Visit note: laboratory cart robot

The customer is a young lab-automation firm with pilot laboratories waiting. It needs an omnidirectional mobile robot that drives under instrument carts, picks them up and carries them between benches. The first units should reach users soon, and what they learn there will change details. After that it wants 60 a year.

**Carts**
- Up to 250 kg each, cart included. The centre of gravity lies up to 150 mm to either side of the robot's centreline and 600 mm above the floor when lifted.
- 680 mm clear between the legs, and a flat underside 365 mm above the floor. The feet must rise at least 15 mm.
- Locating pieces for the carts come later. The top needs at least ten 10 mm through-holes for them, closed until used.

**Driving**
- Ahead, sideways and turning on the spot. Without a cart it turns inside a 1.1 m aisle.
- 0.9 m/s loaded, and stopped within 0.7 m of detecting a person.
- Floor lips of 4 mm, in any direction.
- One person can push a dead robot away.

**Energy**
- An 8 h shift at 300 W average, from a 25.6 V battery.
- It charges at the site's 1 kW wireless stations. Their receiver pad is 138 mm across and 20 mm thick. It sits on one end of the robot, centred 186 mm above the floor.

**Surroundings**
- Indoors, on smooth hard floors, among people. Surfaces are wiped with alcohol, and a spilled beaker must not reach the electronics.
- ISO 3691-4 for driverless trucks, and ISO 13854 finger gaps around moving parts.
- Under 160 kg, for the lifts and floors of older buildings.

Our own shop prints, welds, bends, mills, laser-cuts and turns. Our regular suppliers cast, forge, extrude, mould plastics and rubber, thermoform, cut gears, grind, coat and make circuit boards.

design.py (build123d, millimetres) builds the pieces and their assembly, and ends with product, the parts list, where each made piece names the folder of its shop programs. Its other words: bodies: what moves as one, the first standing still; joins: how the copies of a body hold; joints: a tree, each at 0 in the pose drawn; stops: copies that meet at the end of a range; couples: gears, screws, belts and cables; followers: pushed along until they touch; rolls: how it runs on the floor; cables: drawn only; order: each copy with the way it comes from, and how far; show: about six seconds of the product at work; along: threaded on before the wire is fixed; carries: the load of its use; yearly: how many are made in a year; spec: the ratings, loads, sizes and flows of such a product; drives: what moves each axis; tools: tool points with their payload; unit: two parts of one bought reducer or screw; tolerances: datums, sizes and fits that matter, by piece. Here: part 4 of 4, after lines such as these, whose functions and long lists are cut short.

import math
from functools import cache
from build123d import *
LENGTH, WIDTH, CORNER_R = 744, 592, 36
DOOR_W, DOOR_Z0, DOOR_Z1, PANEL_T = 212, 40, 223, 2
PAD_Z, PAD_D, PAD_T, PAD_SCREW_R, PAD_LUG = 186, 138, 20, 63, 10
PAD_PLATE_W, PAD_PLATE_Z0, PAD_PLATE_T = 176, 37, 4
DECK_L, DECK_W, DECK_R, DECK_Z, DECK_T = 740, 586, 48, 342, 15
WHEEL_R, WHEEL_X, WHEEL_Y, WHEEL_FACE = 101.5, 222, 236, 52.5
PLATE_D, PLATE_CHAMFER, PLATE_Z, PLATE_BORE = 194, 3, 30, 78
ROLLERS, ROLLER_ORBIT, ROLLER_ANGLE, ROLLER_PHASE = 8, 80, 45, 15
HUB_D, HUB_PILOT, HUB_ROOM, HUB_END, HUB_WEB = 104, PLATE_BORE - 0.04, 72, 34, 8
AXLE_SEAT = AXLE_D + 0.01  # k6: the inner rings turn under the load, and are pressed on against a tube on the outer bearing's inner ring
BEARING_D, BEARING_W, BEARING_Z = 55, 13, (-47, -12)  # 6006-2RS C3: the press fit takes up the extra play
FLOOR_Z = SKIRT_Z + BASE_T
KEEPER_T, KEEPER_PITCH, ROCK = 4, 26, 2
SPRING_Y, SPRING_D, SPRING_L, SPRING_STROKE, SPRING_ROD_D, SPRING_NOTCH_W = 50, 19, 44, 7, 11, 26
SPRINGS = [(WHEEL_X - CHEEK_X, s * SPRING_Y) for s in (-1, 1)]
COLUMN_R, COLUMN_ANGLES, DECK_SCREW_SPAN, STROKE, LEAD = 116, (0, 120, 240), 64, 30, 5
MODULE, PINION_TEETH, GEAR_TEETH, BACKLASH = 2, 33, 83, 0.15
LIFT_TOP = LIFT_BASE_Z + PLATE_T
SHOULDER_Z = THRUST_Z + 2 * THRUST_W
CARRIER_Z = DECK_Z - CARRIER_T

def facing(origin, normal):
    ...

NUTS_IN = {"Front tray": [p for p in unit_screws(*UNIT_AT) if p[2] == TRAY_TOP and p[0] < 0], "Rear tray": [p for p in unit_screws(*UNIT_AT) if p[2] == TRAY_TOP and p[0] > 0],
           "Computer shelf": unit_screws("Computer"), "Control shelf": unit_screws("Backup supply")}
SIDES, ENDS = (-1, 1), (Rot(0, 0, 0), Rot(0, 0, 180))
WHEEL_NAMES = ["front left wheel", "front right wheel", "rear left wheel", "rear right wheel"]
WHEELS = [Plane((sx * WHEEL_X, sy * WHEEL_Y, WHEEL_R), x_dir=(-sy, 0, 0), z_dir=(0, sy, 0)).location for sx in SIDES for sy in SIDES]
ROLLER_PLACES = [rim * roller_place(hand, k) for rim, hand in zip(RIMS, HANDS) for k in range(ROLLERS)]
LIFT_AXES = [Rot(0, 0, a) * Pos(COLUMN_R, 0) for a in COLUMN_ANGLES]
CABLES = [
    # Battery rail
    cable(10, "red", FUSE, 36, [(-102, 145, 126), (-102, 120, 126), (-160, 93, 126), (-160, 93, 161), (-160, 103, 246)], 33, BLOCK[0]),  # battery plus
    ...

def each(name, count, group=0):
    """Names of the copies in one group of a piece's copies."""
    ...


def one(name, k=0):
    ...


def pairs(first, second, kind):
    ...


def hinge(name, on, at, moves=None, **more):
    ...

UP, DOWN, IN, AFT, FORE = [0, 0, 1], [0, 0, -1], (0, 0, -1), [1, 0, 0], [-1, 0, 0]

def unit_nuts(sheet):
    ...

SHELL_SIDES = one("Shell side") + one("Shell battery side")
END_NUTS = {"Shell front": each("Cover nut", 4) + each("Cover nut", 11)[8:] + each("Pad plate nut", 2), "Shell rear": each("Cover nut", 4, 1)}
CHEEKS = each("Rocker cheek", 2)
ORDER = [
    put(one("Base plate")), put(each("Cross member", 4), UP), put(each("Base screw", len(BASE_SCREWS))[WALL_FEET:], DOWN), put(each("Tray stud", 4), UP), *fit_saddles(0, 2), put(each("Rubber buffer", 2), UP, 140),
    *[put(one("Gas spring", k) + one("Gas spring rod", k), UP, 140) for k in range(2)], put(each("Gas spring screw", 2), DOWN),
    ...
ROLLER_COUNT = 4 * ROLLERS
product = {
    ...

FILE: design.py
    "joins": [
        # TIG seams from inside, with the outside ground flush
        *pairs(one("Shell top") * 4, ["Shell front-1", "Shell rear-1", *SHELL_SIDES], "weld"), *pairs(["Shell front-1", "Shell rear-1"] * 2, [side for side in SHELL_SIDES for _ in SIDES], "weld"),
        *pairs(each("Plinth half", 2), one("Shell top") * 2, "weld"), [*each("Plinth half", 2), "weld"],
        *pairs(each("Wheel well", 4), [side for side in SHELL_SIDES for _ in SIDES], "weld"), *pairs(each("Button cup", 2), ["Shell front-1", "Shell rear-1"], "weld"),
        *[[nut, f"{wall}-1", "press"] for wall, nuts in END_NUTS.items() for nut in nuts], *[[nut, f"{sheet}-1", "press"] for sheet in NUTS_IN for nut in unit_nuts(sheet)],
        *pairs(each("Standoff", 4), one("Control shelf") * 4, "press"),  # like the nuts, they clinch: the sheet flows into their undercut
        *pairs(each("Antenna", 2), one("Shell top") * 2, "glue"), ["Light strip-1", "Deck-1", "glue"], ["Strip plug-1", "Deck-1", "glue"], *pairs(each("Deck plug", 12), one("Deck") * 12, "press"),
        *pairs(each("Roller tread", ROLLER_COUNT), each("Roller core", ROLLER_COUNT), "overmould"),
        *[[b, f"Roller core-{k + 1}", "press"] for k in range(ROLLER_COUNT) for b in each("Needle bearing", 2, k)],
        *[[race, f"Roller core-{k + 1}", "glue"] for k in range(ROLLER_COUNT) for race in each("Thrust race", 2, k)],
        *[[dowel, f"Hub-{w + 1}", "press"] for w in range(4) for dowel in each("Hub dowel", 2, w)],
        *[[ring, f"Stub axle-{w + 1}", "press"] for w in range(4) for ring in each("Axle bearing inner ring", 2, w)],
        *pairs(each("Hub ring", 4) + each("Wing cap", 4), each("Hub cap", 4) * 2, "glue"), *pairs(each("Wing cap stud", 4), each("Wing cap", 4), "weld"),
        *pairs(each("Rocker bush", 2), each("Rocker cheek", 2), "press"),
        *pairs(each("Guide bush", 3), each("Guide sleeve", 3), "press"),
        *pairs(each("Drive dowel", 8), sorted(each("Frame wall", 2) * 2) + CHEEKS + CHEEKS[::-1], "press"), *pairs(each("Wall dowel", 12), (each("Cross member", 4) + one("Lift base") * 2) * 2, "press"),
        *pairs(each("Cable clip", 2), one("Shell front") * 2, "glue"), *pairs(each("Lead holder", 3), ["Computer shelf-1", "Control shelf-1", "Shell top-1"], "glue"),
        *pairs(each("Stop foam", 2), each("Battery stop", 2), "glue"),
        *pairs(each("Axle circlip", 4), each("Bearing housing", 4), "snap"), *pairs(each("Screw circlip", 3), each("Thrust housing", 3), "snap"),
    ],
    "joints": [
        hinge("rocker", "frame", facing((WHEEL_X, 0, WHEEL_R), AFT), range=[-ROCK, ROCK], holds_by="load"),  # undriven: an uneven floor turns it against a gas spring
        *[{"name": f"spring rod {k + 1}", "type": "slide", "on": "frame", "moves": f"spring rod {k + 1}", "at": [*p, FLOOR_Z + SPRING_L], "axis": UP, "range": [-SPRING_STROKE, 0]} for k, p in enumerate(SPRINGS)],
        *[hinge(name, "frame" if w < 2 else "rocker", facing(WHEELS[w].position, (0, -1, 0))) for w, name in enumerate(WHEEL_NAMES)],
        *[hinge(f"roller {k + 1}", WHEEL_NAMES[k // ROLLERS], at) for k, at in enumerate(ROLLER_PLACES)],
        {"name": "lift", "type": "slide", "on": "frame", "moves": "deck", "at": [0, 0, CARRIER_Z], "axis": UP, "range": [0, STROKE]},
        *[hinge(f"lift screw {c + 1}", "frame", at * Pos(0, 0, SHOULDER_Z)) for c, at in enumerate(LIFT_AXES)],
        hinge("lift pinion", "frame", Pos(0, 0, LIFT_TOP)),
    ],
    "stops": [{"joint": "lift", "at": 0, "between": ["Deck carrier-1", "Guide sleeve-1"]}, {"joint": "lift", "at": STROKE, "between": ["Ram-1", "Guide sleeve-1"]},
              {"joint": "rocker", "at": ROCK, "between": ["Rocker cheek-2", "Rubber buffer-1"]}, {"joint": "rocker", "at": -ROCK, "between": ["Rocker cheek-2", "Rubber buffer-2"]}],
    "followers": [{"joint": f"spring rod {k}", "between": [f"Gas spring rod-{k}", "Rocker cheek-1"], "toward": 1} for k in (1, 2)],
    "couples": [
        {"follows": "lift screw 1", "drive": "lift", "ratio": -360 / LEAD, "between": ["Ball screw-1", "Ball nut-1"], "unit": True},
        {"follows": "lift pinion", "drive": "lift screw 1", "ratio": -GEAR_TEETH / PINION_TEETH, "between": ["Lift pinion-1", "Lift gear-1"]},
        *[{"follows": f"lift screw {c}", "drive": "lift pinion", "ratio": -PINION_TEETH / GEAR_TEETH, "between": [f"Lift gear-{c}", "Lift pinion-1"]} for c in (2, 3)],
    ],
    # Wheels: 0.8 N m x 30 x 0.85 at 100 rpm, 1.06 m/s. Lift: 3000 rpm / 10 x 33 / 83 x 5 mm; its drive's current limit sets the force.
    "drives": [*[{"joint": name, "by": one("Wheel motor", w) + one("Wheel motor shaft", w), "rated": 20, "peak": 40, "speed": 600, "brake": True} for w, name in enumerate(WHEEL_NAMES)],
               {"joint": "lift", "by": ["Lift motor-1", "Lift motor shaft-1"], "rated": 4000, "peak": 6000, "speed": 9.9, "brake": True}],
    # It takes steps of 5 ahead, and of 3 sideways, where the wheel plates meet the edge first.
    "rolls": {"along": FORE, "wheels": [[name, *each("Roller tread", ROLLERS, w)] for w, name in enumerate(WHEEL_NAMES)]},
    "tools": [{"on": "Deck-1", "at": [0, 0, DECK_Z + DECK_T], "payload_kg": 250}],
    "carries": [{"on": ["Deck-1"], "newtons": 2450}],
    # Battery rail, 25.6 V, 55 A lasting, 107 A for 3 s: battery, 125 A fuse on its plus pole, distribution block. 25 mm2 for 125 C, which bears 140 A at 40 C.
    #   The rectifier charges into the block with 35 A: fuse 40 A, 2 x 10 mm2. It runs on its pad's power and takes its limits from the battery's BMS by CAN; the computer only listens.
    #   Its wake line closes a BMS that has cut off, and it gives 3 A until the BMS answers. So a flat robot is pushed to its charger, and charges.
    #   The on and off button closes the BMS's remote input, through the safety controller's terminals. Switched off under way, the controller holds that input with a relay
    #   until the stop ramp has ended; only then do the rails go dead. The isolator is turned through the hole in the battery door.
    # Drive rail, 25.6 V, 48 A lasting, 100 A for 3 s: two contactors in series, 25 mm2. The first closes 0.3 s before the second, whose resistor precharges the drives with 2.6 A.
    #   Each servo drive has a branch of 2 x 4 mm2, fused with 30 A; a wheel draws 12 A, 25 A at its peak. The lift runs only while the robot stands.
    #   The shunt regulator hangs on the drives' side of the contactors (fuse 30 A, 2 x 2.5 mm2). If the battery is full, trips or is cut off, it takes a loaded stop's 620 W and 219 J at 31 V.
    # Control rail, 24 V 8 A: converter (fuse 15 A, 2 x 2.5 mm2) to computer 1.3 A, Ethernet switch 0.15 A, light board 1.7 A and backup supply 3 A.
    # Backed rail, 24 V 5 A, ahead of the contactors and held for 5 s after the battery goes: safety controller with scanners and coils 1 A; the drives' logic, encoders and brakes 2 A.
    #   So the drives count and brake through every stop.
    # Brake release: its button is momentary, and must be held. Both contacts go to the safety controller; with the battery flat or off, one of them wakes the backup supply's buffer (40 minutes).
    #   From standstill only, and with the torque off, the controller's second relay then feeds the four wheel brakes (1.4 A) by the grey chain.
    #   They close again when the button is let go, above 0.3 m/s, and on a stop button. The lift's drive is not in that chain: its brake stays set, and holds the deck.
    # Each motor and its brake hang on their drive by an orange cable, each encoder by a green one; the first ram's limit switches go to the lift's drive,
    #   which creeps the last 5 mm to each end by its encoder.
    # The second channel of each wheel's encoder goes to the safety controller, and so do the second ram's switches: deck down and deck up, of which exactly one must be on to drive.
    #   By speed, direction and deck it picks the scanners' fields. Deck down: 0.8 m from the shell at full speed, drawn in only under 0.3 m/s, to pass between a cart's legs.
    #   Deck up: 0.8 m from the cart's outline at full speed, with its four legs cut out and watched as a contour. Between the ends, or with both on, the wheels stay braked.
    #   During a lift: as far as an arm reaches from the cart's outline. Anyone inside takes the torque off, and the brakes hold.
    #   A scanner leaves the contactors closed. A stop button opens both after the ramp, until the reset button is pressed.
    # The light board drives the strip, the fan and the buzzer. Scanner data, inertial sensor and antennas go to the computer.
    "cables": CABLES,
    # Pilots and dowels together bring the shaft seats of a wheel's two plates in line. The stub axle's bearing seat is 30 k6.
    "tolerances": {"Hub": {"general": "ISO 2768-mK", "features": [{"at": [HUB_PILOT / 2, 0, s * (PLATE_Z + HUB_END) / 2], "size": "h8"} for s in SIDES]},
                   "Stub axle": {"general": "ISO 2768-mK", "features": [{"at": [AXLE_SEAT / 2, 0, BEARING_Z[0] + BEARING_W / 2], "size": [-0.008, 0.005]}]},
                   **{name: {"general": "ISO 2768-mK", "features": [{"at": [PLATE_BORE / 2, 0, (PLATE_Z + HUB_END) / 2], "size": "H8"}]} for name in ("Right wheel plate", "Left wheel plate")}},
    # Service: with the deck off the plugs are in reach, and eye bolts in the carrier hoist the robot. With the arch covers off, wheels and drives come out through the arches, each motor with its leads,
    # and the battery through its door once the near stop is off. With the side plate off and its own leads drawn, the shell lifts away; then each tray slides out at its end.
    "order": ORDER,
    "show": [{"light": True, "seconds": 0.3}, {"move": {"roll": 400}, "seconds": 1.5}, {"move": {"lift": STROKE}, "seconds": 3.1}, {"move": {"roll": 0}, "seconds": 1.5}],
    "spec": {"size": [LENGTH + PAD_PLATE_T + PAD_T, WIDTH + 2 * PANEL_T, DECK_Z + DECK_T], "grams": 140000,
             "volts": 25.6, "watts": 300, "run_hours": 8},
}
